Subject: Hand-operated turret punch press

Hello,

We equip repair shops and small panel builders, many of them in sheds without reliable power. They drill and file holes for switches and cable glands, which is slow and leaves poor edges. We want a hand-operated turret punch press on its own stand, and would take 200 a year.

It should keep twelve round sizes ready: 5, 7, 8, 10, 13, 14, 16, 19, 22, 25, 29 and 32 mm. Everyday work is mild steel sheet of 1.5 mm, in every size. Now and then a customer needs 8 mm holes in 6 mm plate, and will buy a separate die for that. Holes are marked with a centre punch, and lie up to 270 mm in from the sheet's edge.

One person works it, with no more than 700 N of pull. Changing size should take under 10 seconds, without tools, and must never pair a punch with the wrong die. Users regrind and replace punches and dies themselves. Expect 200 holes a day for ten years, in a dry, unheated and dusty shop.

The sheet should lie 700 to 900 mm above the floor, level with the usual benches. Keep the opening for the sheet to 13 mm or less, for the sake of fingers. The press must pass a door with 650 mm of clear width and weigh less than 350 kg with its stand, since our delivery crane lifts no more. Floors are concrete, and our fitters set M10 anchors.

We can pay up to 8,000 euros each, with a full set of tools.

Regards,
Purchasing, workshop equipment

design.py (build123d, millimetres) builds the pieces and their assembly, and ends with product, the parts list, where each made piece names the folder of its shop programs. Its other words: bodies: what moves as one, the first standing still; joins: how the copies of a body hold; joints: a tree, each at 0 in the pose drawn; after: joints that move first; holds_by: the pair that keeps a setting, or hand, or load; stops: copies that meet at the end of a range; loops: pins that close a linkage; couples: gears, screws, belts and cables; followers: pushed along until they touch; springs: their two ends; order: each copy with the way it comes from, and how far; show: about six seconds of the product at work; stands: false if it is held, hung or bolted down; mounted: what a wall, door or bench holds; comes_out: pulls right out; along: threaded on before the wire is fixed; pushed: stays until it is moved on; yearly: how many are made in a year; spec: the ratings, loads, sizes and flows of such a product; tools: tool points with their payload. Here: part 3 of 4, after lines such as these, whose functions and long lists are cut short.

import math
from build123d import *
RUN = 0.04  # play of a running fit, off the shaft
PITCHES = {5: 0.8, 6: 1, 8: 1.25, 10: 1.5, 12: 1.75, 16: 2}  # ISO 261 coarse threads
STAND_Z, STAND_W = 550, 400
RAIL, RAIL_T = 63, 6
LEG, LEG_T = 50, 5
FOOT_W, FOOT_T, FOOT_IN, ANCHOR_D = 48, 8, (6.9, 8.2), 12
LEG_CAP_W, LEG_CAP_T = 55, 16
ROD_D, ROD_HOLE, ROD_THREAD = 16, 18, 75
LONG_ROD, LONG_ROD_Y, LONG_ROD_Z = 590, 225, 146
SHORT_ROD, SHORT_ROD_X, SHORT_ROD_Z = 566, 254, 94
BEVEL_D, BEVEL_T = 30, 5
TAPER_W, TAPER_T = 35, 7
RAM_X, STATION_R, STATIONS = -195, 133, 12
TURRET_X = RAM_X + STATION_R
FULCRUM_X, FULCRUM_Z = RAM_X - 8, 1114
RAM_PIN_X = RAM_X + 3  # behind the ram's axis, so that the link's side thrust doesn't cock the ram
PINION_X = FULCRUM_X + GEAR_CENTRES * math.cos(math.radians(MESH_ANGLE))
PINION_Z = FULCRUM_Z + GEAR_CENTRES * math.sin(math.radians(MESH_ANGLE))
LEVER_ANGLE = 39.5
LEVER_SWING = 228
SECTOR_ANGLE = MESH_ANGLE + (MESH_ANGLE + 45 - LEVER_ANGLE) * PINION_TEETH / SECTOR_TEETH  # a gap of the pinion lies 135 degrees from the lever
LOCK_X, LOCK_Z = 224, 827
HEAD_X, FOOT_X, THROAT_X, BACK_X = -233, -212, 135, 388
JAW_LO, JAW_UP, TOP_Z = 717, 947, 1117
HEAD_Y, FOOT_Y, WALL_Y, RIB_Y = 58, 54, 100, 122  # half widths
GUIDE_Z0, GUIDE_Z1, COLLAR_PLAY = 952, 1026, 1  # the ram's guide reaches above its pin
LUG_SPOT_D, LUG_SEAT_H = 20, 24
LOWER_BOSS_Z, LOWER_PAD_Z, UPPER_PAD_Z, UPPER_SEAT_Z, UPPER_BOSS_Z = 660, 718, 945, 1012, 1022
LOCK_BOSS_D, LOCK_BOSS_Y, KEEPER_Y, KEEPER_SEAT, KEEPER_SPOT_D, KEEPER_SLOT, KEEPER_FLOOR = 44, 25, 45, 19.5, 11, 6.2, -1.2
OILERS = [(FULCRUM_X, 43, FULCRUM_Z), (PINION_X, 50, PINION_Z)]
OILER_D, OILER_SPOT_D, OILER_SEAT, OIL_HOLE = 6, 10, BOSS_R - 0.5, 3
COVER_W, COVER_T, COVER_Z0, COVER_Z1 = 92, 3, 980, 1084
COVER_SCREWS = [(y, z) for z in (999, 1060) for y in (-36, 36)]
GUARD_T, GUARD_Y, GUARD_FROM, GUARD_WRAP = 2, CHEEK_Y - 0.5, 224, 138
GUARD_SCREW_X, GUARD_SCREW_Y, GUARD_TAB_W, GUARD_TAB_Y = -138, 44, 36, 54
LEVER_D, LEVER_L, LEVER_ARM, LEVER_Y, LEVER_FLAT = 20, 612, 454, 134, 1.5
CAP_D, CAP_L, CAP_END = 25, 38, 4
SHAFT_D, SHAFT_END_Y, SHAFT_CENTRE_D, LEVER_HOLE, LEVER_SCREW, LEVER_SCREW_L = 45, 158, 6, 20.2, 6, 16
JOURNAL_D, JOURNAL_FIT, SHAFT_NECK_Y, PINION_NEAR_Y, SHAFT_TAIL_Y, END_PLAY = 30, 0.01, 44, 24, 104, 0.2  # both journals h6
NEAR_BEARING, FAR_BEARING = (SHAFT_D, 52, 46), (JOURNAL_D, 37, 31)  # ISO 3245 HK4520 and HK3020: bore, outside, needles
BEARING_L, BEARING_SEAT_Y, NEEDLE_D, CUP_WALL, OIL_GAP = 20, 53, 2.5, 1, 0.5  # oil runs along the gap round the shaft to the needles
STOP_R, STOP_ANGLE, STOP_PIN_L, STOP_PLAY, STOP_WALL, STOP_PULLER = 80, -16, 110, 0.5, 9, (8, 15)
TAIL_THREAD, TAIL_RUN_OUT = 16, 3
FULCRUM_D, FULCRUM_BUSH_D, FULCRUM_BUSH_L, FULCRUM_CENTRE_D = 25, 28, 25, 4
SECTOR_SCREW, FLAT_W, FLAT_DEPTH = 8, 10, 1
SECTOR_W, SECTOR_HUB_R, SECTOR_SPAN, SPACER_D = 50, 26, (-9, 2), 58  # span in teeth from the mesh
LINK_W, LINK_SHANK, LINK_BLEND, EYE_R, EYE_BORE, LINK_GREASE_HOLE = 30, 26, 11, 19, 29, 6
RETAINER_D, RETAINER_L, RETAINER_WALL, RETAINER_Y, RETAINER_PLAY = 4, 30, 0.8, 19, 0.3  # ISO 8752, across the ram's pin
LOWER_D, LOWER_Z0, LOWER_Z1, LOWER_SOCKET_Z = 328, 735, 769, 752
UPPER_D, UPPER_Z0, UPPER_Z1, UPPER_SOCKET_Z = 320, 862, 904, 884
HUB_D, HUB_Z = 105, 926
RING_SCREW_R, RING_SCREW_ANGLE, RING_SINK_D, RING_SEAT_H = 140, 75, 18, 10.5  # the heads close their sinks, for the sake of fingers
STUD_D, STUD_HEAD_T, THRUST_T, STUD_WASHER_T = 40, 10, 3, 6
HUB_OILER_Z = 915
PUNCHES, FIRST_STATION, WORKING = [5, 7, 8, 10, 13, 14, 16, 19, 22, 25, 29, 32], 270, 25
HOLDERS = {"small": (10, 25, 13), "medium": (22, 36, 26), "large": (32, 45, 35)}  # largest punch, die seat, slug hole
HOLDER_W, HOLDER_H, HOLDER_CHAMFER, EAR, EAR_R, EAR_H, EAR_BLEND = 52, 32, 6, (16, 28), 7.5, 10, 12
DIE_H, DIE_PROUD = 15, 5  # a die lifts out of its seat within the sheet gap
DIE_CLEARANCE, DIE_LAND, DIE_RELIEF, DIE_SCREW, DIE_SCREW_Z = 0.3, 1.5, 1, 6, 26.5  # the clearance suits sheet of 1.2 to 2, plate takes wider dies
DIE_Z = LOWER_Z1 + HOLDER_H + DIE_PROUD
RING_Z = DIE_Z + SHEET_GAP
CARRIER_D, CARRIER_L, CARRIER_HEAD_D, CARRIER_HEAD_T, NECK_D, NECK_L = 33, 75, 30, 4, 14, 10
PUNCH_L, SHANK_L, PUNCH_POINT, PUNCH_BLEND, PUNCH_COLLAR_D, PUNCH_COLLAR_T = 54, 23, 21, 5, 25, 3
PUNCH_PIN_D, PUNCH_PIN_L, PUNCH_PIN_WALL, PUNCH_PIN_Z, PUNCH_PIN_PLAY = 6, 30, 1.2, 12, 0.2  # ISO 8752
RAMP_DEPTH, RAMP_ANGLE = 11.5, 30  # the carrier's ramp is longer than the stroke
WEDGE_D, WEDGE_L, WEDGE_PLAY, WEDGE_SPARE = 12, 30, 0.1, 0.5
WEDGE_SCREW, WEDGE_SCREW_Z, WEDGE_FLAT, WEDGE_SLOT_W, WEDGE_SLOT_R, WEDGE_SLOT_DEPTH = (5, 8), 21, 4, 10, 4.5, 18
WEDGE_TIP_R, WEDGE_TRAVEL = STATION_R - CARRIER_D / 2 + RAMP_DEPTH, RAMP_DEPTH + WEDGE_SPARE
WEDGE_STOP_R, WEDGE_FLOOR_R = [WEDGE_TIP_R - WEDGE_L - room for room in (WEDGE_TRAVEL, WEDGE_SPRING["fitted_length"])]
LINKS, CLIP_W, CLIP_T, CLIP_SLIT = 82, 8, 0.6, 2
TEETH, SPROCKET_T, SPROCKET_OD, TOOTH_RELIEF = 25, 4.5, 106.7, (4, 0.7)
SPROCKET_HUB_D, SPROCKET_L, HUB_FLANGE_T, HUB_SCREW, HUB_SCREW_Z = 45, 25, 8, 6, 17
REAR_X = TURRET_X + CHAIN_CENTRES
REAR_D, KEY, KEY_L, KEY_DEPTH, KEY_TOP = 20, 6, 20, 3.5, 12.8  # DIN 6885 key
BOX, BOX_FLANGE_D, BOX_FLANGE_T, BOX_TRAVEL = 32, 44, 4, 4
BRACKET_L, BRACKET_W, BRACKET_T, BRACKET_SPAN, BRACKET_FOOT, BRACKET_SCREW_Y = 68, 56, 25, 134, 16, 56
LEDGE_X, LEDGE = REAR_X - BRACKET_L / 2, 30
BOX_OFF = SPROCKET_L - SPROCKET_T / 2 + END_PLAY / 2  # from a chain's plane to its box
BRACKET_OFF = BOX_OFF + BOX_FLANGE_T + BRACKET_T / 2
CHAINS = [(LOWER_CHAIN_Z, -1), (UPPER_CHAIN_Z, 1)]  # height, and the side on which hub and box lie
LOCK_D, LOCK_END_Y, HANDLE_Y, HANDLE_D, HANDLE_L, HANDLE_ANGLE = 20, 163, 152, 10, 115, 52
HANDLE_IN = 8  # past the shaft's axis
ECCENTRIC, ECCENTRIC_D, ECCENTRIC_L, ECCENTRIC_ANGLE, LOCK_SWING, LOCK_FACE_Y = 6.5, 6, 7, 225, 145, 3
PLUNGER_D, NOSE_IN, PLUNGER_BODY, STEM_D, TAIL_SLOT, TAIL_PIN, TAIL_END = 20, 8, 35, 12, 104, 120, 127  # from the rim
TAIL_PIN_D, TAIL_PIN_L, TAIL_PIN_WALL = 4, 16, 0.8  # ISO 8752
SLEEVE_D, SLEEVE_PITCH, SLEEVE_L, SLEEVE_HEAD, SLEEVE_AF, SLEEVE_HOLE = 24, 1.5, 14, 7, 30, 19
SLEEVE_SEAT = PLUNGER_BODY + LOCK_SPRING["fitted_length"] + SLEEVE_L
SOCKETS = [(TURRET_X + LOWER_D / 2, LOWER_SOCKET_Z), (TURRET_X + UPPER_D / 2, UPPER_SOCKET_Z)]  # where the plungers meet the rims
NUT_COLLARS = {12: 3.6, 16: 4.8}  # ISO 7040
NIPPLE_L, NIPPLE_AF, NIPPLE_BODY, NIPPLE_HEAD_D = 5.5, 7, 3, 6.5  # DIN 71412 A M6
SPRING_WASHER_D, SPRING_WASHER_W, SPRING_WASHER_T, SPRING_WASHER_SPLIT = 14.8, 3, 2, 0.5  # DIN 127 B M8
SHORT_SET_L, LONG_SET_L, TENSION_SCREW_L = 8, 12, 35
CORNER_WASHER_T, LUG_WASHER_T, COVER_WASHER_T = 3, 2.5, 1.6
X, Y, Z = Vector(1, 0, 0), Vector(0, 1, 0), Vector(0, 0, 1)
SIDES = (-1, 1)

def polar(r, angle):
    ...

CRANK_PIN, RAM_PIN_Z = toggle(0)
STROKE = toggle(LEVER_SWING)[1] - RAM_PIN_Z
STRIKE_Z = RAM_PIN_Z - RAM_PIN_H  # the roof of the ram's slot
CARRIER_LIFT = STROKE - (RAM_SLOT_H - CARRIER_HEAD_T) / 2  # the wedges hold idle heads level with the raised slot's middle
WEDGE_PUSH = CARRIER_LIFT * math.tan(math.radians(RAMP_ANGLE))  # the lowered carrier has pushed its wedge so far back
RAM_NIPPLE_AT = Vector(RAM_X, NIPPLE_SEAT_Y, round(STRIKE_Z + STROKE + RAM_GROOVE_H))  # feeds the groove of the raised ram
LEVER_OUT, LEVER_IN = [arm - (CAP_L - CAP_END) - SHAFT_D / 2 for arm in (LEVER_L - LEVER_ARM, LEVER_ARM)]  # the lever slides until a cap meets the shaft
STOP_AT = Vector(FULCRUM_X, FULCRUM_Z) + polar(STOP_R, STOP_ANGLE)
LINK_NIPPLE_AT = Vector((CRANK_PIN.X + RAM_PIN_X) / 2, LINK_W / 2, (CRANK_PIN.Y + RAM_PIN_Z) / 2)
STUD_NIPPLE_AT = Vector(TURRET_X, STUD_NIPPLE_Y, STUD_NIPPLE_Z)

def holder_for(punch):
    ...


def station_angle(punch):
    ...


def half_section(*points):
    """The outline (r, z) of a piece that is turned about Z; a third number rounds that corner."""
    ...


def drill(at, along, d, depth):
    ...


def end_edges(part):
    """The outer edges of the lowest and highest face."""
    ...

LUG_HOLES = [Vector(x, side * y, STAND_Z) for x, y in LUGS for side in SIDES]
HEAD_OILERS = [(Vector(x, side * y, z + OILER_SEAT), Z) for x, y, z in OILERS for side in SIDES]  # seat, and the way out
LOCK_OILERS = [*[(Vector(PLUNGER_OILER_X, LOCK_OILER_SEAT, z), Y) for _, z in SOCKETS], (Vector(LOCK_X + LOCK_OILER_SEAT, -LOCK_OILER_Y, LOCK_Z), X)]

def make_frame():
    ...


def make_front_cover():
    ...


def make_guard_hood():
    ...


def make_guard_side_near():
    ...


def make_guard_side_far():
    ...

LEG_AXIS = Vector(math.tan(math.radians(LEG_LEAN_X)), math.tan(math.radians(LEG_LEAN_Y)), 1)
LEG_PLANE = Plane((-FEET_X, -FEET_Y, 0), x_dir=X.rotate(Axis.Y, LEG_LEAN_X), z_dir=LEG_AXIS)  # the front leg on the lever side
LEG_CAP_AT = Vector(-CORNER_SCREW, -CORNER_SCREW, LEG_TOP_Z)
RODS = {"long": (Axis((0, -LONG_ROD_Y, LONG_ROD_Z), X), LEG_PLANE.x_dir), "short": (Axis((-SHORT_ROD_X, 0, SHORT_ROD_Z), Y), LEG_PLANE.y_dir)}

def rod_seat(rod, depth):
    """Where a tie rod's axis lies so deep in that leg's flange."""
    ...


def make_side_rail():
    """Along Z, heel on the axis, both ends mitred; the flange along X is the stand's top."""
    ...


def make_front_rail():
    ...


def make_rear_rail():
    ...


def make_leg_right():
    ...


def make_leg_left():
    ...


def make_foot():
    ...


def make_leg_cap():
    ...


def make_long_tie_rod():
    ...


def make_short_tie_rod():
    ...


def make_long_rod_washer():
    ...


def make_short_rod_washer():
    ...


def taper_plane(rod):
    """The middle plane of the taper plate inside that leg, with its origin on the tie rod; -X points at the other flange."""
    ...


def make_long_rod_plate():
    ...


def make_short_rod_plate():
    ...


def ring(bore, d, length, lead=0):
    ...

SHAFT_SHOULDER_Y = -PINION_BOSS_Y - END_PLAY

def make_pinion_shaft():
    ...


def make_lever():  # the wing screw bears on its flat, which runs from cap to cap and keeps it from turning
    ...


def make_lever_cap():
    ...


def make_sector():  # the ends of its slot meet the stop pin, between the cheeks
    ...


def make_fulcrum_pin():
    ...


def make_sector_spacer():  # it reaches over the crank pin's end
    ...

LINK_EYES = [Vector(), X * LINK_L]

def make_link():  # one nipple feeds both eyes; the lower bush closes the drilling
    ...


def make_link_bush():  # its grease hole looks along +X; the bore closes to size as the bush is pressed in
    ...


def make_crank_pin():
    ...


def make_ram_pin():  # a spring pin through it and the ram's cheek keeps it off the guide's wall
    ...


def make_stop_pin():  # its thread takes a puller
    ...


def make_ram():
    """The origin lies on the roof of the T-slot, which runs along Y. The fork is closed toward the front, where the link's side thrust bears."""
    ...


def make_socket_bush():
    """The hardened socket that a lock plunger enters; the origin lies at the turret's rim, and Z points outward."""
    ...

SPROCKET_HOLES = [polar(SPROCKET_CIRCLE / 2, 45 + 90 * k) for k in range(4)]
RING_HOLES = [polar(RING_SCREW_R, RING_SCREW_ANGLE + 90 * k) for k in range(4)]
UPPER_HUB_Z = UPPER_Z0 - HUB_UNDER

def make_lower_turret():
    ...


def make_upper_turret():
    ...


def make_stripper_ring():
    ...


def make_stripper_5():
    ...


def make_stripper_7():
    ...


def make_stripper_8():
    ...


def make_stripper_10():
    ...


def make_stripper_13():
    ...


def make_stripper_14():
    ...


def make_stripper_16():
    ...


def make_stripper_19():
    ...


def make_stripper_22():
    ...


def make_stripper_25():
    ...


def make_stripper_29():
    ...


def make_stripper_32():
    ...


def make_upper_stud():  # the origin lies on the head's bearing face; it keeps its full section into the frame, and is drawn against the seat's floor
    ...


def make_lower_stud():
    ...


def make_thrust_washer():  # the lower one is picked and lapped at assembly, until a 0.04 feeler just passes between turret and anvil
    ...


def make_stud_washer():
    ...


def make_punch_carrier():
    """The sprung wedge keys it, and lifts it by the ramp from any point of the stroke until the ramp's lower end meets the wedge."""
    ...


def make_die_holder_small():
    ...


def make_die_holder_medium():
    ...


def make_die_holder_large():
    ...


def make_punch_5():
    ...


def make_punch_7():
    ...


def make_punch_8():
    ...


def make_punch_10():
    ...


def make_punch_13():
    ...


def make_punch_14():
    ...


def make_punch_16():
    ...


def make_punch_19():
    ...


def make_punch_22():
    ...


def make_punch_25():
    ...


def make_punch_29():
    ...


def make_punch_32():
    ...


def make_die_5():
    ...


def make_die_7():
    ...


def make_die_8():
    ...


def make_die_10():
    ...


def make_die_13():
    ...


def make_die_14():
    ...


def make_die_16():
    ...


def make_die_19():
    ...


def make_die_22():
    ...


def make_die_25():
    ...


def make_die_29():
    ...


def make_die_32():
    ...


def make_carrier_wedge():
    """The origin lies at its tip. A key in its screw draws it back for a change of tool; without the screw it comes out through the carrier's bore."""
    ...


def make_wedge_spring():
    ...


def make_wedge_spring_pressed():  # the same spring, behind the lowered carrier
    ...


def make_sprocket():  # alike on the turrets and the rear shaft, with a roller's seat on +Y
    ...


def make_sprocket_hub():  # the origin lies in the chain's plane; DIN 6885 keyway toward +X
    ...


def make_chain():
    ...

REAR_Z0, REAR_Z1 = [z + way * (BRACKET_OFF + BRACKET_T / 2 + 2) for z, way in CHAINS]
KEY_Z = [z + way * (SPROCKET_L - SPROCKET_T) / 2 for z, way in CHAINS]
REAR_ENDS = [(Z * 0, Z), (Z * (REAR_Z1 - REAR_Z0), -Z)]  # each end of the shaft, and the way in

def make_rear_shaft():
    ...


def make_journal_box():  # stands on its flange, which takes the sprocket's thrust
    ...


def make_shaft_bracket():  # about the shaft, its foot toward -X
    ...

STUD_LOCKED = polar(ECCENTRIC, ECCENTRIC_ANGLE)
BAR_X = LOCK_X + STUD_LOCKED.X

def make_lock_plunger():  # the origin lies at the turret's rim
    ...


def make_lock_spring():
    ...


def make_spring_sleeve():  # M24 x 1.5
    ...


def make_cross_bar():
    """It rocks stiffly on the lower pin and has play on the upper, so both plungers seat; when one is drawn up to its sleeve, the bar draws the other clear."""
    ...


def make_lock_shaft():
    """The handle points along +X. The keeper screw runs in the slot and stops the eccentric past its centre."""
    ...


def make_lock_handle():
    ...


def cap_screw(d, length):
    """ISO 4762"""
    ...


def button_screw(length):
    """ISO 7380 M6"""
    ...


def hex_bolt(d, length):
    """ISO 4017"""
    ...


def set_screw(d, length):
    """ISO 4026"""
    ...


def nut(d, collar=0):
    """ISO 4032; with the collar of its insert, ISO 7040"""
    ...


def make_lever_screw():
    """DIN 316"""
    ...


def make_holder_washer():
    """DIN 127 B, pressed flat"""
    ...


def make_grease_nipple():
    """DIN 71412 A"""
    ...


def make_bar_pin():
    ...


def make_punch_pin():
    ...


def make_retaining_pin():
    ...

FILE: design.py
def bearing_cup(bearing):
    """ISO 3245, as pressed in"""
    bore, d, _ = bearing
    with BuildPart() as cup:
        Cylinder(d / 2, BEARING_L)
        fillet(cup.edges().filter_by(GeomType.CIRCLE), 0.8 * CUP_WALL)  # drawn and rolled over
        Cylinder(d / 2 - CUP_WALL, BEARING_L - 2 * CUP_WALL, mode=Mode.SUBTRACT)
        Cylinder(bore / 2 + 0.2 * NEEDLE_D, BEARING_L, mode=Mode.SUBTRACT)  # the lips keep the cage in
    return Pos(0, 0, BEARING_L / 2) * cup.part


def bearing_needles(bearing):
    bore, _, count = bearing
    middle, room = (bore + NEEDLE_D) / 2, BEARING_L - 2 * CUP_WALL
    with BuildPart() as needles:
        Cylinder(middle + 0.25 * NEEDLE_D, room - 0.2)  # the cage
        Cylinder(middle - 0.2 * NEEDLE_D, room, mode=Mode.SUBTRACT)
        with PolarLocations(middle, count):
            Cylinder(NEEDLE_D / 2 - 0.01, room - 0.4 * NEEDLE_D - 0.6)
    return Pos(0, 0, BEARING_L / 2) * needles.part


def make_near_bearing_cup():
    return bearing_cup(NEAR_BEARING)


def make_near_bearing_needles():
    return bearing_needles(NEAR_BEARING)


def make_far_bearing_cup():
    return bearing_cup(FAR_BEARING)


def make_far_bearing_needles():
    return bearing_needles(FAR_BEARING)


def make_key():
    with BuildPart() as key:
        with BuildSketch():
            SlotOverall(KEY_L, KEY)
        extrude(amount=KEY)
        chamfer(end_edges(key), 0.3)
    return key.part


def make_fulcrum_bush():
    with BuildPart() as bush:
        add(ring(FULCRUM_D, FULCRUM_BUSH_D, FULCRUM_BUSH_L, 0.4))
        drill((0, 0, FULCRUM_BUSH_L / 2), Y, OIL_HOLE + 1, FULCRUM_D)
    return bush.part


def make_oiler():
    r = OILER_D / 2
    with BuildPart() as oiler:
        revolve(half_section((1, -OILER_D), (r - 0.4, -OILER_D), (r, 0.6 - OILER_D), (r, 0), (r + 0.75, 0), (r + 0.75, 1.5), (r, 2), (r, 6), (r - 1, 7.5), (1.2, 7.5), (1, 6)), Axis.Z)
        with Locations((0, 0, 6.2)):
            Sphere(1.5)  # the ball that the can's spout pushes in
    return oiler.part


# ---------------------------------------------------------------- places

def on(at, along, x_dir=None):
    """Stands a piece's Z along a direction."""
    return Plane(at, x_dir=x_dir, z_dir=along).location


def side_view(x, z, angle=0, out=0):
    """Stands a piece that is drawn in XY in the middle plane, or so far out toward the lever side."""
    return Pos(x, -out, z) * Rot(90, 0, 0) * Rot(0, 0, angle)


CORNERS = [(1, 1), (-1, -1), (1, -1), (-1, 1)]  # mirrors of the front leg on the lever side: two right legs, two left


def mirrored(v, corner):
    return Vector(v.X * corner[0], v.Y * corner[1], v.Z)


def leg_place(corner):
    flange = LEG_PLANE.x_dir if corner[0] == corner[1] else LEG_PLANE.y_dir
    return on(mirrored(LEG_PLANE.origin, corner), mirrored(LEG_AXIS, corner), mirrored(flange, corner))


def rod_places(rod, toward_leg):
    """The seats of the nuts that clamp each leg: four outside, then four inside."""
    axis, normal = RODS[rod]
    lean = normal - axis.direction * normal.dot(axis.direction)
    return [on(mirrored(rod_seat(rod, depth) - axis.direction * way * rise, c), mirrored(axis.direction * way * toward_leg, c), mirrored(lean * way, c))
            for depth, rise, way in ((0, BEVEL_T, 1), (LEG_T + TAPER_T / 2, TAPER_T / 2, -1)) for c in CORNERS]


def taper_places(rod):
    plane = taper_plane(rod)
    return [on(mirrored(plane.origin, c), mirrored(plane.z_dir, c) * c[0] * c[1], mirrored(plane.x_dir, c)) for c in CORNERS]


def station(punch_d, z):
    return Pos(TURRET_X, 0, z) * Rot(0, 0, station_angle(punch_d)) * Pos(STATION_R, 0, 0)


def carrier_place(punch_d):
    return station(punch_d, STRIKE_Z - CARRIER_L + (0 if punch_d == WORKING else CARRIER_LIFT))


def wedge_point(punch_d, r):
    return Vector(TURRET_X, 0, UPPER_SOCKET_Z) + polar(r, station_angle(punch_d))


def wedge_push(punch_d):
    return WEDGE_PUSH if punch_d == WORKING else 0


def on_wedge(punch_d, behind_tip):
    return wedge_point(punch_d, WEDGE_TIP_R - wedge_push(punch_d) - behind_tip)


def spring_place(punch_d):
    return on(wedge_point(punch_d, WEDGE_FLOOR_R), polar(1, station_angle(punch_d)))


IDLE = [d for d in PUNCHES if d != WORKING]
NEAR_BEARING_PLACE, FAR_BEARING_PLACE = [on((PINION_X, side * BEARING_SEAT_Y, PINION_Z), Y * side) for side in SIDES]
LEVER_PLACE = side_view(PINION_X, PINION_Z, LEVER_ANGLE)
SECTOR_PLACE = side_view(FULCRUM_X, FULCRUM_Z, SECTOR_ANGLE)
LEVER_WAY, LEVER_SCREW_WAY = [X.rotate(Axis.Y, turn - LEVER_ANGLE) for turn in (180, 90)]  # toward the grip, and toward the wings
LOCK_PLACE = side_view(LOCK_X, LOCK_Z, HANDLE_ANGLE)
LINK_ANGLE = math.degrees(math.atan2(RAM_PIN_Z - CRANK_PIN.Y, RAM_PIN_X - CRANK_PIN.X))
LINK_PLACE = side_view(CRANK_PIN.X, CRANK_PIN.Y, LINK_ANGLE)

if __name__ == "__main__":
    leg_right, leg_left, foot, leg_cap, side_rail = make_leg_right(), make_leg_left(), make_foot(), make_leg_cap(), make_side_rail()
    long_rod, short_rod, long_washer, short_washer = make_long_tie_rod(), make_short_tie_rod(), make_long_rod_washer(), make_short_rod_washer()
    long_plate, short_plate = make_long_rod_plate(), make_short_rod_plate()
    carrier, wedge, wedge_spring, socket_bush = make_punch_carrier(), make_carrier_wedge(), make_wedge_spring(), make_socket_bush()
    holders = {"small": make_die_holder_small(), "medium": make_die_holder_medium(), "large": make_die_holder_large()}
    thrust_washer, stud_washer, spacer, fulcrum_bush, oiler = make_thrust_washer(), make_stud_washer(), make_sector_spacer(), make_fulcrum_bush(), make_oiler()
    sprocket, sprocket_hub, chain = make_sprocket(), make_sprocket_hub(), make_chain()
    journal_box, bracket, key, plunger, lock_spring, sleeve = make_journal_box(), make_shaft_bracket(), make_key(), make_lock_plunger(), make_lock_spring(), make_spring_sleeve()
    caps = {size: cap_screw(*size) for size in [WEDGE_SCREW, (6, 12), (6, 16), (8, 25), (10, 50), (10, 35), (12, 25), (12, 50)]}
    die_screw, hub_screw, punch_pin, link_bush = set_screw(DIE_SCREW, SHORT_SET_L), set_screw(HUB_SCREW, LONG_SET_L), make_punch_pin(), make_link_bush()
    nuts, lock_nuts = {d: nut(d) for d in (8, 16)}, {d: nut(d, collar) for d, collar in NUT_COLLARS.items()}
    lever_cap, sprocket_screw, tension_screw, bar_pin, nipple = make_lever_cap(), button_screw(16), hex_bolt(8, TENSION_SCREW_L), make_bar_pin(), make_grease_nipple()
    corner_washer, lug_washer, cover_washer, holder_washer = ring(13, 30, CORNER_WASHER_T), ring(13, 24, LUG_WASHER_T), ring(6.4, 12, COVER_WASHER_T), make_holder_washer()
    punch_at = {d: carrier_place(d) * Pos(0, 0, SHANK_L - PUNCH_L) for d in PUNCHES}
    die_at = {d: station(d, DIE_Z - DIE_H) for d in PUNCHES}
    stripper_at = {d: station(d, RING_Z) for d in PUNCHES}
    ear_places = [station(d, LOWER_Z1 + EAR_H) * Pos(Vector(EAR) * side) for d in PUNCHES for side in SIDES]
    assembly = Compound(children=[
        Location() * make_frame(),  # Frame-1
        on((-STAND_W / 2, 0, STAND_Z), Y, X) * make_front_rail(),  # Front rail-1
        on((STAND_W / 2, 0, STAND_Z), -Y, -X) * make_rear_rail(),  # Rear rail-1
        *[on((0, side * STAND_W / 2, STAND_Z), X * side, -Y * side) * side_rail for side in SIDES],  # Side rail
        *[leg_place(c) * leg_right for c in CORNERS[:2]],  # Leg right
        *[leg_place(c) * leg_left for c in CORNERS[2:]],  # Leg left
        *[Pos(mirrored(LEG_PLANE.origin + Vector(FOOT_IN) + (X + Y) * FOOT_W / 2, c)) * foot for c in CORNERS],  # Foot
        *[Pos(mirrored(LEG_CAP_AT, c)) * leg_cap for c in CORNERS],  # Leg cap
        *[Pos(mirrored(LEG_CAP_AT, c) + Z * (LEG_CAP_T + RAIL_T)) * corner_washer for c in CORNERS],  # Corner washer
        *[Pos(mirrored(LEG_CAP_AT, c) + Z * (LEG_CAP_T + RAIL_T + CORNER_WASHER_T)) * caps[12, 25] for c in CORNERS],  # Corner screw
        *[on((0, side * LONG_ROD_Y, LONG_ROD_Z), X) * long_rod for side in SIDES],  # Long tie rod
        *[on((side * SHORT_ROD_X, 0, SHORT_ROD_Z), Y) * short_rod for side in SIDES],  # Short tie rod
        *[place * long_washer for place in rod_places("long", 1)[:4]],  # Long rod washer
        *[place * short_washer for place in rod_places("short", 1)[:4]],  # Short rod washer
        *[place * long_plate for place in taper_places("long")],  # Long rod plate
        *[place * short_plate for place in taper_places("short")],  # Short rod plate
        *[place * nuts[16] for rod in RODS for place in rod_places(rod, -1)],  # Rod nut
        *[Pos(at + Z * LUG_SEAT_H) * caps[12, 50] for at in LUG_HOLES],  # Lug screw
        *[on(at - Z * RAIL_T, -Z) * lug_washer for at in LUG_HOLES],  # Lug washer
        *[on(at - Z * (RAIL_T + LUG_WASHER_T), -Z, X) * lock_nuts[12] for at in LUG_HOLES],  # Lug nut

        on((HEAD_X, 0, COVER_Z0), -X, -Y) * make_front_cover(),  # Front cover-1
        *[on((HEAD_X - COVER_T, y, z), -X) * cover_washer for y, z in COVER_SCREWS],  # Cover washer
        *[on((HEAD_X - COVER_T - COVER_WASHER_T, y, z), -X) * caps[6, 16] for y, z in COVER_SCREWS],  # Cover screw
        side_view(FULCRUM_X, FULCRUM_Z) * make_guard_hood(),  # Guard hood-1
        side_view(FULCRUM_X, FULCRUM_Z) * make_guard_side_near(),  # Guard side near-1
        side_view(FULCRUM_X, FULCRUM_Z) * make_guard_side_far(),  # Guard side far-1
        *[Pos(GUARD_SCREW_X, side * GUARD_SCREW_Y, TOP_Z + GUARD_T) * caps[6, 12] for side in SIDES],  # Guard screw
        *[on(seat, out) * oiler for seat, out in HEAD_OILERS],  # Oiler

        LEVER_PLACE * make_pinion_shaft(),  # Pinion shaft-1
        LEVER_PLACE * on((LEVER_L / 2 - LEVER_ARM, 0, LEVER_Y), X, -Y) * make_lever(),  # Lever-1
        *[LEVER_PLACE * on((LEVER_L / 2 - LEVER_ARM + side * (LEVER_L / 2 + CAP_END - CAP_L), 0, LEVER_Y), X * side) * lever_cap for side in SIDES],  # Lever cap
        LEVER_PLACE * on((0, LEVER_FLAT - LEVER_D / 2 - LEVER_SCREW_L, LEVER_Y), -Y, X) * make_lever_screw(),  # Lever screw-1
        on((PINION_X, STUD_WASHER_T - SHAFT_SHOULDER_Y, PINION_Z), Y) * lock_nuts[16],  # Shaft nut-1
        on((STOP_AT.X, HEAD_Y - STOP_PIN_L / 2, STOP_AT.Y), Y) * make_stop_pin(),  # Stop pin-1
        NEAR_BEARING_PLACE * make_near_bearing_cup(),  # Near bearing cup-1
        NEAR_BEARING_PLACE * make_near_bearing_needles(),  # Near bearing needles-1
        FAR_BEARING_PLACE * make_far_bearing_cup(),  # Far bearing cup-1
        FAR_BEARING_PLACE * make_far_bearing_needles(),  # Far bearing needles-1
        SECTOR_PLACE * make_sector(),  # Sector-1
        SECTOR_PLACE * make_fulcrum_pin(),  # Fulcrum pin-1
        SECTOR_PLACE * on((0, FULCRUM_D / 2 - FLAT_DEPTH + LONG_SET_L, 0), Y) * set_screw(SECTOR_SCREW, LONG_SET_L),  # Sector screw-1
        *[on((FULCRUM_X, side * SECTOR_W / 2, FULCRUM_Z), Y * side) * spacer for side in SIDES],  # Sector spacer
        *[side_view(FULCRUM_X, FULCRUM_Z, out=-side * OILERS[0][1] - FULCRUM_BUSH_L / 2) * fulcrum_bush for side in SIDES],  # Fulcrum bush
        LINK_PLACE * make_link(),  # Link-1
        *[LINK_PLACE * on(eye - Z * LINK_W / 2, Z, -X * side) * link_bush for eye, side in zip(LINK_EYES, SIDES)],  # Link bush

        side_view(CRANK_PIN.X, CRANK_PIN.Y) * make_crank_pin(),  # Crank pin-1
        side_view(RAM_PIN_X, RAM_PIN_Z) * make_ram_pin(),  # Ram pin-1
        on((RAM_X - RETAINER_L / 2, -RETAINER_Y, RAM_PIN_Z), -X, Y) * make_retaining_pin(),  # Retaining pin-1
        Pos(RAM_X, 0, STRIKE_Z) * make_ram(),  # Ram-1
        on(RAM_NIPPLE_AT, Y) * nipple,  # Grease nipple-1

        Pos(TURRET_X, 0, UPPER_Z0) * make_upper_turret(),  # Upper turret-1
        Pos(TURRET_X, 0, RING_Z) * make_stripper_ring(),  # Stripper ring-1
        *[on(hole + Vector(TURRET_X, 0, RING_Z + RING_SEAT_H), -Z) * caps[10, 50] for hole in RING_HOLES],  # Ring screw
        Pos(TURRET_X, 0, UPPER_HUB_Z - THRUST_T) * make_upper_stud(),  # Upper stud-1
        Pos(TURRET_X, 0, UPPER_BOSS_Z + STUD_WASHER_T) * hex_bolt(16, 40),  # Upper stud bolt-1
        Pos(TURRET_X, 0, LOWER_Z0) * make_lower_turret(),  # Lower turret-1
        Pos(TURRET_X, 0, LOWER_BOSS_Z - END_PLAY) * make_lower_stud(),  # Lower stud-1
        on((TURRET_X, 0, LOWER_BOSS_Z - END_PLAY - STUD_WASHER_T), -Z) * hex_bolt(16, 110),  # Lower stud bolt-1
        *[Pos(TURRET_X, 0, z) * thrust_washer for z in (LOWER_PAD_Z, UPPER_HUB_Z - THRUST_T)],  # Thrust washer
        *[Pos(TURRET_X, 0, z) * stud_washer for z in (LOWER_BOSS_Z - END_PLAY - STUD_WASHER_T, UPPER_BOSS_Z)],  # Stud washer
        on((PINION_X, -SHAFT_SHOULDER_Y, PINION_Z), Y) * stud_washer,  # Stud washer-3
        on((TURRET_X, HUB_D / 2, HUB_OILER_Z), Y) * oiler,  # Oiler-5
        *[Pos(TURRET_X, 0, z) * Rot(0, 0, station_angle(d)) * on(X * (rim - TURRET_X), X) * socket_bush for rim, z in SOCKETS for d in PUNCHES],  # Socket bush
        *[carrier_place(d) * carrier for d in PUNCHES],  # Punch carrier
        *[carrier_place(d) * on((0, PUNCH_PIN_L / 2, PUNCH_PIN_Z), Y, -X) * punch_pin for d in PUNCHES],  # Punch pin
        *[on(on_wedge(d, 0), polar(-1, station_angle(d)), Z) * wedge for d in PUNCHES],  # Carrier wedge
        *[spring_place(d) * wedge_spring for d in IDLE],  # Wedge spring
        spring_place(WORKING) * make_wedge_spring_pressed(),  # Wedge spring pressed-1
        *[Pos(on_wedge(d, WEDGE_SCREW_Z) + Z * WEDGE_FLAT) * caps[WEDGE_SCREW] for d in PUNCHES],  # Wedge screw
        *[station(d, LOWER_Z1) * holders["small"] for d in PUNCHES if holder_for(d) == "small"],  # Die holder small
        *[station(d, LOWER_Z1) * holders["medium"] for d in PUNCHES if holder_for(d) == "medium"],  # Die holder medium
        *[station(d, LOWER_Z1) * holders["large"] for d in PUNCHES if holder_for(d) == "large"],  # Die holder large
        *[place * holder_washer for place in ear_places],  # Holder washer
        *[place * Pos(0, 0, SPRING_WASHER_T) * caps[8, 25] for place in ear_places],  # Holder screw
        *[station(d, LOWER_Z1 + DIE_SCREW_Z) * on(polar(HOLDERS[holder_for(d)][1] / 2 + SHORT_SET_L, -45), X - Y) * die_screw for d in PUNCHES],  # Die screw
        punch_at[5] * make_punch_5(),  # Punch 5-1
        punch_at[7] * make_punch_7(),  # Punch 7-1
        punch_at[8] * make_punch_8(),  # Punch 8-1
        punch_at[10] * make_punch_10(),  # Punch 10-1
        punch_at[13] * make_punch_13(),  # Punch 13-1
        punch_at[14] * make_punch_14(),  # Punch 14-1
        punch_at[16] * make_punch_16(),  # Punch 16-1
        punch_at[19] * make_punch_19(),  # Punch 19-1
        punch_at[22] * make_punch_22(),  # Punch 22-1
        punch_at[25] * make_punch_25(),  # Punch 25-1
        punch_at[29] * make_punch_29(),  # Punch 29-1
        punch_at[32] * make_punch_32(),  # Punch 32-1
        die_at[5] * make_die_5(),  # Die 5-1
        die_at[7] * make_die_7(),  # Die 7-1
        die_at[8] * make_die_8(),  # Die 8-1
        die_at[10] * make_die_10(),  # Die 10-1
        die_at[13] * make_die_13(),  # Die 13-1
        die_at[14] * make_die_14(),  # Die 14-1
        die_at[16] * make_die_16(),  # Die 16-1
        die_at[19] * make_die_19(),  # Die 19-1
        die_at[22] * make_die_22(),  # Die 22-1
        die_at[25] * make_die_25(),  # Die 25-1
        die_at[29] * make_die_29(),  # Die 29-1
        die_at[32] * make_die_32(),  # Die 32-1
        stripper_at[5] * make_stripper_5(),  # Stripper 5-1
        stripper_at[7] * make_stripper_7(),  # Stripper 7-1
        stripper_at[8] * make_stripper_8(),  # Stripper 8-1
        stripper_at[10] * make_stripper_10(),  # Stripper 10-1
        stripper_at[13] * make_stripper_13(),  # Stripper 13-1
        stripper_at[14] * make_stripper_14(),  # Stripper 14-1
        stripper_at[16] * make_stripper_16(),  # Stripper 16-1
        stripper_at[19] * make_stripper_19(),  # Stripper 19-1
        stripper_at[22] * make_stripper_22(),  # Stripper 22-1
        stripper_at[25] * make_stripper_25(),  # Stripper 25-1
        stripper_at[29] * make_stripper_29(),  # Stripper 29-1
        stripper_at[32] * make_stripper_32(),  # Stripper 32-1

        *[Pos(x, 0, z) * sprocket for x in (TURRET_X, REAR_X) for z, way in CHAINS],  # Sprocket
        *[on(hole + Vector(TURRET_X, 0, z + way * SPROCKET_T / 2), Z * way) * sprocket_screw for z, way in CHAINS for hole in SPROCKET_HOLES],  # Sprocket screw
        *[Pos(TURRET_X, 0, z) * chain for z, way in CHAINS],  # Chain
        Pos(REAR_X, 0, REAR_Z0) * make_rear_shaft(),  # Rear shaft-1
        *[Pos(REAR_X, 0, REAR_Z0) * on(end, -inward) * nipple for end, inward in REAR_ENDS],  # Grease nipple
        on(LINK_NIPPLE_AT, Y) * nipple,  # Grease nipple-4
        on(STUD_NIPPLE_AT, Y) * nipple,  # Grease nipple-5
        *[on((REAR_X, KEY_DEPTH - REAR_D / 2, z), -Y, Z) * key for z in KEY_Z],  # Key
        *[on((REAR_X, 0, z), Z * way, -Y) * sprocket_hub for z, way in CHAINS],  # Sprocket hub
        *[on((REAR_X, (REAR_D - RUN) / 2 + LONG_SET_L, z + way * HUB_SCREW_Z), Y) * hub_screw for z, way in CHAINS],  # Hub screw
        *[on(hole + Vector(REAR_X, 0, z - way * SPROCKET_T / 2), -Z * way) * caps[6, 12] for z, way in CHAINS for hole in SPROCKET_HOLES],  # Timing screw
        *[on((REAR_X, 0, z + way * BOX_OFF), Z * way, X) * journal_box for z, way in CHAINS],  # Journal box
        *[Pos(REAR_X, 0, z + way * BRACKET_OFF) * bracket for z, way in CHAINS],  # Shaft bracket
        *[on((REAR_X + side * (BOX / 2 + TENSION_SCREW_L), 0, z + way * BRACKET_OFF), X * side) * tension_screw for z, way in CHAINS for side in SIDES],  # Tension screw
        *[on((REAR_X + side * BRACKET_L / 2, 0, z + way * BRACKET_OFF), X * side) * nuts[8] for z, way in CHAINS for side in SIDES],  # Tension nut
        *[on((LEDGE_X + BRACKET_FOOT, side * BRACKET_SCREW_Y, z + way * BRACKET_OFF), X) * caps[10, 35] for z, way in CHAINS for side in SIDES],  # Bracket screw

        *[on((rim, 0, z), X, Z) * plunger for rim, z in SOCKETS],  # Lock plunger
        *[on((rim + PLUNGER_BODY, 0, z), X) * lock_spring for rim, z in SOCKETS],  # Lock spring
        *[on((rim + SLEEVE_SEAT, 0, z), X) * sleeve for rim, z in SOCKETS],  # Spring sleeve
        *[on((rim + TAIL_PIN, TAIL_PIN_L / 2, z), Y, Z) * bar_pin for rim, z in SOCKETS],  # Bar pin
        side_view(BAR_X, LOCK_Z) * make_cross_bar(),  # Cross bar-1
        LOCK_PLACE * make_lock_shaft(),  # Lock shaft-1
        LOCK_PLACE * on((HANDLE_L / 2 - HANDLE_IN, 0, HANDLE_Y), X) * make_lock_handle(),  # Lock handle-1
        on((LOCK_X + KEEPER_SEAT, -KEEPER_Y, LOCK_Z), X) * caps[6, 12],  # Keeper screw-1
        *[on(seat, out) * oiler for seat, out in LOCK_OILERS],  # Oiler
    ])


# ---------------------------------------------------------------- product

GREY, BLUE, BLACK = "#c9cdd0 paint", "#2f86d6 paint", "blackened steel"
IRON, MILD, C45, ALLOY, CASE, TOOL, BRONZE = "cast iron GJL-300", "mild steel S235", "steel C45", "alloy steel 42CrMo4", "case-hardening steel 16MnCr5", "tool steel O1", "bronze CuSn12"
FREE_CUTTING, HARD_BRONZE, DUCTILE = "free-cutting steel 11SMnPb30", "bronze CuAl10", "ductile iron GJS-600"
FORCE, HAND_FORCE = 59000, 660
NUMBERS = {d: k + 1 for k, d in enumerate(PUNCHES)}
LEGS = ["Leg right-1", "Leg right-2", "Leg left-1", "Leg left-2"]
HOLDER_COPIES = [f"Die holder {holder_for(d)}-{sum(holder_for(p) == holder_for(d) for p in PUNCHES if p <= d)}" for d in PUNCHES]
LOWER_BUSHES, UPPER_BUSHES = [[f"Socket bush-{first + k}" for k in NUMBERS.values()] for first in (0, STATIONS)]
STRIPPERS = [f"Stripper {d}-1" for d in PUNCHES]
WEDGE_SPRINGS = {**{d: f"Wedge spring-{k + 1}" for k, d in enumerate(IDLE)}, WORKING: "Wedge spring pressed-1"}
LOCKED_BUSH = next(bush for bush, d in zip(LOWER_BUSHES, PUNCHES) if station_angle(d) % 360 == 0)


def made(name, material, finish, *threads):
    return {name: {"folder": name.lower().replace(" ", "_"), "material": material, "finish": finish, **({"threads": list(threads)} if threads else {})}}


def standard(name, size):
    return {name: {"bought": size, "finish": BLACK}}


def needle_bearing(name, bearing, cup_grams, needle_grams):
    bore, d, _ = bearing
    unit = {"bought": f"drawn cup needle bearing HK{bore}{BEARING_L}, {bore} x {d} x {BEARING_L}", "finish": "bright steel"}
    return {f"{name} cup": {**unit, "material": "case-hardened sheet steel", "grams": cup_grams},
            f"{name} needles": {**unit, "material": "bearing steel 100Cr6 needles in a steel cage", "grams": needle_grams}}


def thread(male, d, pitch, start, end):
    return {"male": male, "d": d, "pitch": pitch, "from": list(start), "to": list(end)}


def copies(name, count):
    return [f"{name}-{k + 1}" for k in range(count)]


def put(what, way=None, travel=0, **more):
    return {"put": [what] if isinstance(what, str) else what, **({"from": list(way), "travel": travel} if way else {}), **more}


def group(name, *steps):
    return {"group": name, "steps": list(steps)}


def tool_copies(d):
    return [f"Punch carrier-{NUMBERS[d]}", f"Punch {d}-1", f"Punch pin-{NUMBERS[d]}"]


def nut_steps(rod, legs, inside):
    """What goes onto a tie rod's end at each of these legs: nut and taper plate inside, washer and nut outside."""
    steps = []
    for leg in legs:
        k, out = leg + inside * len(LEGS), mirrored(-RODS[rod][0].direction, CORNERS[leg - 1])
        pair = [f"{rod.title()} rod {'plate' if inside else 'washer'}-{leg}", f"Rod nut-{k + list(RODS).index(rod) * 2 * len(LEGS)}"]
        steps += [put(copy, out, ROD_THREAD) for copy in (pair[::-1] if inside else pair)]
    return steps


def rod_group(rod, k, legs):
    return group(f"{rod} rod {k}", put(f"{rod.title()} tie rod-{k}"), *nut_steps(rod, legs, inside=True))


def trestle_group(k, front, rear):
    """The two legs of one side, clamped on their long tie rod."""
    legs = [group(f"leg {leg}", put(LEGS[leg - 1]), put(f"Foot-{leg}", -Z, 20), put(f"Leg cap-{leg}", Z, 20)) for leg in (front, rear)]
    out = Z.cross(LEG_PLANE.y_dir).normalized()  # level, along the flange that the taper plate lies against
    return group(f"trestle {k}", *legs, rod_group("long", k, (front, rear)), put(f"@long rod {k}"),
                 *[put(f"@leg {leg}", mirrored(out, CORNERS[leg - 1]), 2 * LEG) for leg in (front, rear)], *nut_steps("long", (front, rear), inside=False))


def bush_steps(bushes):
    return [put(bush, polar(1, station_angle(d)), 15) for bush, d in zip(bushes, PUNCHES)]


def tool_group(d):
    carrier_copy, punch_copy, pin_copy = tool_copies(d)
    return group(f"tool {d}", put(carrier_copy), put(punch_copy, -Z, 30), put(pin_copy, polar(1, station_angle(d) + 90), 35))


def wedge_back(d):
    """The wedge is drawn back by its screw while a tool goes in from above."""
    return {f"{name}-{NUMBERS[d]}": list(polar(wedge_push(d) - RAMP_DEPTH - WEDGE_PLAY, station_angle(d))) for name in ("Carrier wedge", "Wedge screw")}


product = {
    "name": "Hand-lever turret punch press, 12 stations",
    "yearly": 200,
    "pieces": {
        **made("Frame", DUCTILE, GREY, *[thread(False, SLEEVE_D, SLEEVE_PITCH, (rim + SLEEVE_SEAT, 0, z), (rim + SLEEVE_SEAT - SLEEVE_HOLE, 0, z)) for rim, z in SOCKETS]),
        **{k: v for name in ("Front rail", "Rear rail", "Side rail", "Leg right", "Leg left", "Foot", "Leg cap") for k, v in made(name, MILD, BLUE).items()},
        **made("Long tie rod", MILD, BLUE, *[thread(True, ROD_D, 2, Z * side * LONG_ROD / 2, Z * side * (LONG_ROD / 2 - ROD_THREAD)) for side in SIDES]),
        **made("Short tie rod", MILD, BLUE, *[thread(True, ROD_D, 2, Z * side * SHORT_ROD / 2, Z * side * (SHORT_ROD / 2 - ROD_THREAD)) for side in SIDES]),
        **made("Long rod washer", MILD, BLACK),
        **made("Short rod washer", MILD, BLACK),
        **made("Long rod plate", MILD, BLACK),
        **made("Short rod plate", MILD, BLACK),
        **made("Front cover", MILD, GREY),
        **made("Guard hood", "steel DC01", GREY),
        **made("Guard side near", "steel DC01", GREY),
        **made("Guard side far", "steel DC01", GREY),
        **made("Pinion shaft", CASE, "chrome", thread(True, TAIL_THREAD, PITCHES[TAIL_THREAD], Z * -SHAFT_TAIL_Y, Z * (SHAFT_SHOULDER_Y - TAIL_RUN_OUT))),
        **made("Lever", ALLOY, "chrome"),
        **made("Stop pin", ALLOY, "steel"),
        **made("Sector", ALLOY, BLACK),
        **made("Fulcrum pin", CASE, BLACK),
        **made("Sector spacer", BRONZE, "bronze"),
        **made("Link", ALLOY, BLACK),
        **made("Link bush", HARD_BRONZE, "bronze"),
        **made("Crank pin", CASE, "steel"),
        **made("Ram pin", CASE, "steel"),
        **made("Ram", ALLOY, BLACK),
        **made("Upper turret", IRON, GREY),
        **made("Stripper ring", DUCTILE, GREY),
        **{k: v for d in PUNCHES for k, v in made(f"Stripper {d}", ALLOY, BLACK).items()},
        **made("Lower turret", IRON, GREY),
        **made("Socket bush", CASE, BLACK),
        **made("Upper stud", ALLOY, "steel"),
        **made("Lower stud", C45, "steel"),
        **made("Thrust washer", BRONZE, "bronze"),
        **made("Stud washer", C45, BLACK),
        **made("Punch carrier", CASE, BLACK),
        **made("Carrier wedge", CASE, "steel"),
        **made("Wedge spring", "spring steel", "steel"),
        **made("Wedge spring pressed", "spring steel", "steel"),
        **{k: v for size in HOLDERS for k, v in made(f"Die holder {size}", C45, BLACK).items()},
        **{k: v for kind in ("Punch", "Die") for d in PUNCHES for k, v in made(f"{kind} {d}", TOOL, "steel").items()},
        **made("Sprocket", C45, BLACK),
        **made("Sprocket hub", C45, BLACK),
        **made("Rear shaft", C45, "steel"),
        **made("Journal box", BRONZE, "bronze"),
        **made("Shaft bracket", MILD, BLACK, *[thread(False, 8, 1.25, X * side * BRACKET_L / 2, X * side * (BOX / 2 + BOX_TRAVEL)) for side in SIDES]),
        **made("Lock plunger", CASE, "steel"),
        **made("Lock spring", "spring steel", "steel"),
        **made("Spring sleeve", FREE_CUTTING, BLACK, thread(True, SLEEVE_D, SLEEVE_PITCH, Z * -2 * SLEEVE_PITCH, Z * -SLEEVE_L)),
        **made("Cross bar", C45, BLACK),
        **made("Lock shaft", C45, BLACK),
        **made("Lock handle", C45, BLACK),
        "Lever cap": {"bought": "push-on end cap for 20 rod, 25 x 38", "material": "rubber NBR", "finish": "black rubber", "grams": 10},
        "Oiler": {"bought": "press-in ball oiler 6", "material": "brass", "finish": "brass", "grams": 3},
        "Grease nipple": {"bought": "grease nipple M6, DIN 71412 A, straight", "material": "zinc steel", "finish": "zinc steel", "grams": 3.1,
                          "threads": [thread(True, 6, 1, Z * -NIPPLE_L, Z * 0)]},
        "Lever screw": {"bought": "wing screw M6 x 16, DIN 316, blackened", "material": "malleable iron and steel 4.6", "finish": BLACK, "grams": 14,
                        "threads": [thread(True, LEVER_SCREW, PITCHES[LEVER_SCREW], Z * -LEVER_SCREW_L, Z * 0)]},
        "Fulcrum bush": {"bought": "wrapped bronze bush ISO 3547 25 x 28 x 25 with oil hole", "material": "bronze", "finish": "bronze", "grams": 26},
        **needle_bearing("Near bearing", NEAR_BEARING, 30.8, 25.2),
        **needle_bearing("Far bearing", FAR_BEARING, 21.45, 17.55),
        "Chain": {"bought": f"roller chain 083, simplex, {LINKS} pitches with connecting link", "material": "steel", "finish": BLACK, "grams": 460},
        "Key": {"bought": "parallel key DIN6885 A 6 x 6 x 20, steel C45", "material": C45, "finish": "bright steel", "grams": 5.3},
        "Bar pin": {"bought": "slotted spring pin ISO 8752 4 x 16, heavy duty, 11.24 kN", "material": "spring steel", "finish": "oiled spring steel", "grams": 0.9},
        "Retaining pin": {"bought": "slotted spring pin ISO 8752 4 x 30, heavy duty, 11.24 kN", "material": "spring steel", "finish": "oiled spring steel", "grams": 1.8},
        "Punch pin": {"bought": "slotted spring pin ISO 8752 6 x 30, heavy duty, 26.04 kN", "material": "spring steel", "finish": "oiled spring steel", "grams": 3.9},
        "Corner washer": {"bought": "heavy washer 13 x 30 x 3", "material": "steel", "finish": BLACK, "grams": 13.5},
        "Holder washer": {"bought": "spring lock washer M8, DIN 127 B, 8.1 x 14.8 x 2", "material": "spring steel", "finish": BLACK, "grams": 1.7},
        # Stud bolts and the screws of sector, ring, wedges, sprockets, hubs and keeper go in with medium thread-locker.
        **standard("Corner screw", "ISO4762 M12x25"),
        **standard("Rod nut", "ISO4032 M16"),
        **standard("Lug screw", "ISO4762 M12x50"),
        **standard("Lug washer", "ISO7089 M12"),
        **standard("Lug nut", "ISO7040 M12"),
        **standard("Cover screw", "ISO4762 M6x16"),
        **standard("Cover washer", "ISO7089 M6"),
        **standard("Guard screw", "ISO4762 M6x12"),
        **standard("Shaft nut", "ISO7040 M16"),
        **standard("Sector screw", "ISO4026 M8x12"),
        **standard("Ring screw", "ISO4762 M10x50"),
        **standard("Upper stud bolt", "ISO4017 M16x40"),
        **standard("Lower stud bolt", "ISO4017 M16x110"),
        **standard("Wedge screw", "ISO4762 M5x8"),
        **standard("Holder screw", "ISO4762 M8x25"),
        **standard("Die screw", "ISO4026 M6x8"),
        **standard("Sprocket screw", "ISO7380 M6x16"),
        **standard("Timing screw", "ISO4762 M6x12"),
        **standard("Hub screw", "ISO4026 M6x12"),
        **standard("Tension screw", "ISO4017 M8x35"),
        **standard("Tension nut", "ISO4032 M8"),
        **standard("Bracket screw", "ISO4762 M10x35"),
        **standard("Keeper screw", "ISO4762 M6x12"),
    },
    "bodies": {
        "frame": ["Frame-1"],
        "pinion shaft": ["Pinion shaft-1", "Stud washer-3", "Shaft nut-1"],
        "lever": ["Lever-1", *copies("Lever cap", 2)],
        "lever screw": ["Lever screw-1"],
        "sector": ["Sector-1", "Fulcrum pin-1", "Sector screw-1", "Crank pin-1", *copies("Sector spacer", 2)],  # the spacers are free on the pin
        "link": ["Link-1", *copies("Link bush", 2), "Grease nipple-4"],
        "ram": ["Ram-1", "Ram pin-1", "Retaining pin-1"],
        "lower turret": ["Lower turret-1", "Lower stud-1", "Lower stud bolt-1", "Stud washer-1", "Sprocket-1", *copies("Sprocket screw", 4),
                         *HOLDER_COPIES, *copies("Holder washer", 2 * STATIONS), *copies("Holder screw", 2 * STATIONS), *copies("Die screw", STATIONS),
                         *[f"Die {d}-1" for d in PUNCHES], *LOWER_BUSHES],
        "rear shaft": ["Rear shaft-1", *copies("Key", 2), *copies("Sprocket hub", 2), *copies("Hub screw", 2), *copies("Sprocket", 4)[2:], *copies("Timing screw", 8),
                       *copies("Grease nipple", 3)[1:]],
        "upper turret": ["Upper turret-1", "Stripper ring-1", *copies("Ring screw", 4), "Sprocket-2", *copies("Sprocket screw", 8)[4:],
                         "Oiler-5", *WEDGE_SPRINGS.values(), *UPPER_BUSHES, *STRIPPERS],
        **{f"wedge {d}": [f"Carrier wedge-{k}", f"Wedge screw-{k}"] for d, k in NUMBERS.items()},
        **{f"carrier {d}": tool_copies(d) for d in PUNCHES},
        "lock handle": ["Lock shaft-1", "Lock handle-1"],
        "plungers": ["Cross bar-1", *copies("Lock plunger", 2), *copies("Bar pin", 2)],  # the bar can rock, so one plunger may lead the other
    },
    "joins": [
        *[[end, side, "weld"] for end in ("Front rail-1", "Rear rail-1") for side in copies("Side rail", 2)],  # MAG, ground flush outside
        *[[leg, f"{plate}-{k + 1}", "weld"] for k, leg in enumerate(LEGS) for plate in ("Foot", "Leg cap")],  # MAG fillets
        *[["Guard hood-1", f"Guard side {side}-1", "weld"] for side in ("near", "far")],  # TIG corner seams
        # Oilers, wrapped bushes, drawn cups and spring pins are sold oversize; they are drawn as fitted
        *[[copy, "Frame-1", "press"] for copy in ("Near bearing cup-1", "Far bearing cup-1", "Stop pin-1", *copies("Fulcrum bush", 2), *copies("Oiler", 4), *copies("Oiler", 8)[5:])],
        *[[copy, "Lever-1", "press"] for copy in copies("Lever cap", 2)],
        ["Oiler-5", "Upper turret-1", "press"],
        *[[bush, "Lower turret-1", "press"] for bush in LOWER_BUSHES],
        *[[bush, "Upper turret-1", "press"] for bush in UPPER_BUSHES],
        *[[bush, "Stripper ring-1", "press"] for bush in STRIPPERS],
        *[[bush, "Link-1", "press"] for bush in copies("Link bush", 2)],
        *[[f"Punch pin-{k}", f"Punch carrier-{k}", "press"] for k in NUMBERS.values()],
        ["Crank pin-1", "Sector-1", "press"],
        ["Retaining pin-1", "Ram pin-1", "press"],
        ["Lock handle-1", "Lock shaft-1", "press"],
        *[[f"Bar pin-{k}", f"Lock plunger-{k}", "press"] for k in (1, 2)],
        ["Bar pin-1", "Cross bar-1", "press"],
    ],
    "joints": [
        # There is no return spring: the lever's weight keeps it on either stop.
        {"name": "lever", "type": "hinge", "on": "frame", "moves": "pinion shaft", "at": [PINION_X, 0, PINION_Z], "axis": [0, -1, 0], "range": [-LEVER_SWING, 0], "holds_by": "hand"},
        {"name": "lever screw", "type": "screw", "on": "pinion shaft", "moves": "lever screw", "at": [PINION_X, -LEVER_Y, PINION_Z], "axis": list(LEVER_SCREW_WAY),
         "pitch": PITCHES[LEVER_SCREW], "range": [0, 360 * LEVER_SCREW_L / PITCHES[LEVER_SCREW]], "comes_out": True},
        {"name": "reach", "type": "slide", "on": "pinion shaft", "moves": "lever", "at": [PINION_X, -LEVER_Y, PINION_Z], "axis": list(LEVER_WAY),
         "range": [-LEVER_IN, LEVER_OUT], "after": {"lever screw": 360}, "holds_by": ["Lever screw-1", "Lever-1"]},
        {"name": "sector", "type": "hinge", "on": "frame", "moves": "sector", "at": [FULCRUM_X, 0, FULCRUM_Z], "axis": [0, 1, 0]},
        {"name": "link", "type": "hinge", "on": "sector", "moves": "link", "at": [CRANK_PIN.X, 0, CRANK_PIN.Y], "axis": [0, 1, 0]},
        {"name": "ram", "type": "slide", "on": "frame", "moves": "ram", "at": [RAM_X, 0, (GUIDE_Z0 + GUIDE_Z1) / 2], "axis": [0, 0, -1], "range": [-STROKE, 0]},
        # The eccentric stops 10 degrees past centre, so the plungers stay drawn while the turrets are turned.
        {"name": "lock", "type": "hinge", "on": "frame", "moves": "lock handle", "at": [LOCK_X, -KEEPER_Y, LOCK_Z], "axis": [0, -1, 0], "range": [0, LOCK_SWING]},
        {"name": "plungers", "type": "slide", "on": "frame", "moves": "plungers", "at": [THROAT_X, 0, LOWER_SOCKET_Z], "axis": [1, 0, 0], "range": [0, ECCENTRIC - STUD_LOCKED.X]},
        {"name": "index", "type": "hinge", "on": "frame", "moves": "lower turret", "at": [TURRET_X, 0, LOWER_PAD_Z], "axis": [0, 0, 1],
         "after": {"lever": -LEVER_SWING, "lock": LOCK_SWING}, "holds_by": ["Lock plunger-1", LOCKED_BUSH]},
        {"name": "rear shaft", "type": "hinge", "on": "frame", "moves": "rear shaft", "at": [REAR_X, 0, LOCK_Z], "axis": [0, 0, 1]},
        {"name": "upper turret", "type": "hinge", "on": "frame", "moves": "upper turret", "at": [TURRET_X, 0, UPPER_Z1], "axis": [0, 0, 1]},
        # With its wedge drawn back, a carrier also lifts right out at the side of the throat; the range is its working stroke
        *[{"name": f"punch {d}", "type": "slide", "on": "upper turret", "moves": f"carrier {d}", "at": list(wedge_point(d, STATION_R)), "axis": [0, 0, 1],
           "range": [end - (d != WORKING) * CARRIER_LIFT for end in (-1, CARRIER_LIFT)], "holds_by": [f"Carrier wedge-{k}", f"Punch carrier-{k}"]} for d, k in NUMBERS.items()],
        *[{"name": f"wedge {d}", "type": "slide", "on": "upper turret", "moves": f"wedge {d}", "at": list(on_wedge(d, WEDGE_L / 2)),
           "axis": list(polar(1, station_angle(d))), "range": [end + wedge_push(d) for end in (-WEDGE_TRAVEL, WEDGE_SPARE)]} for d in PUNCHES],
    ],
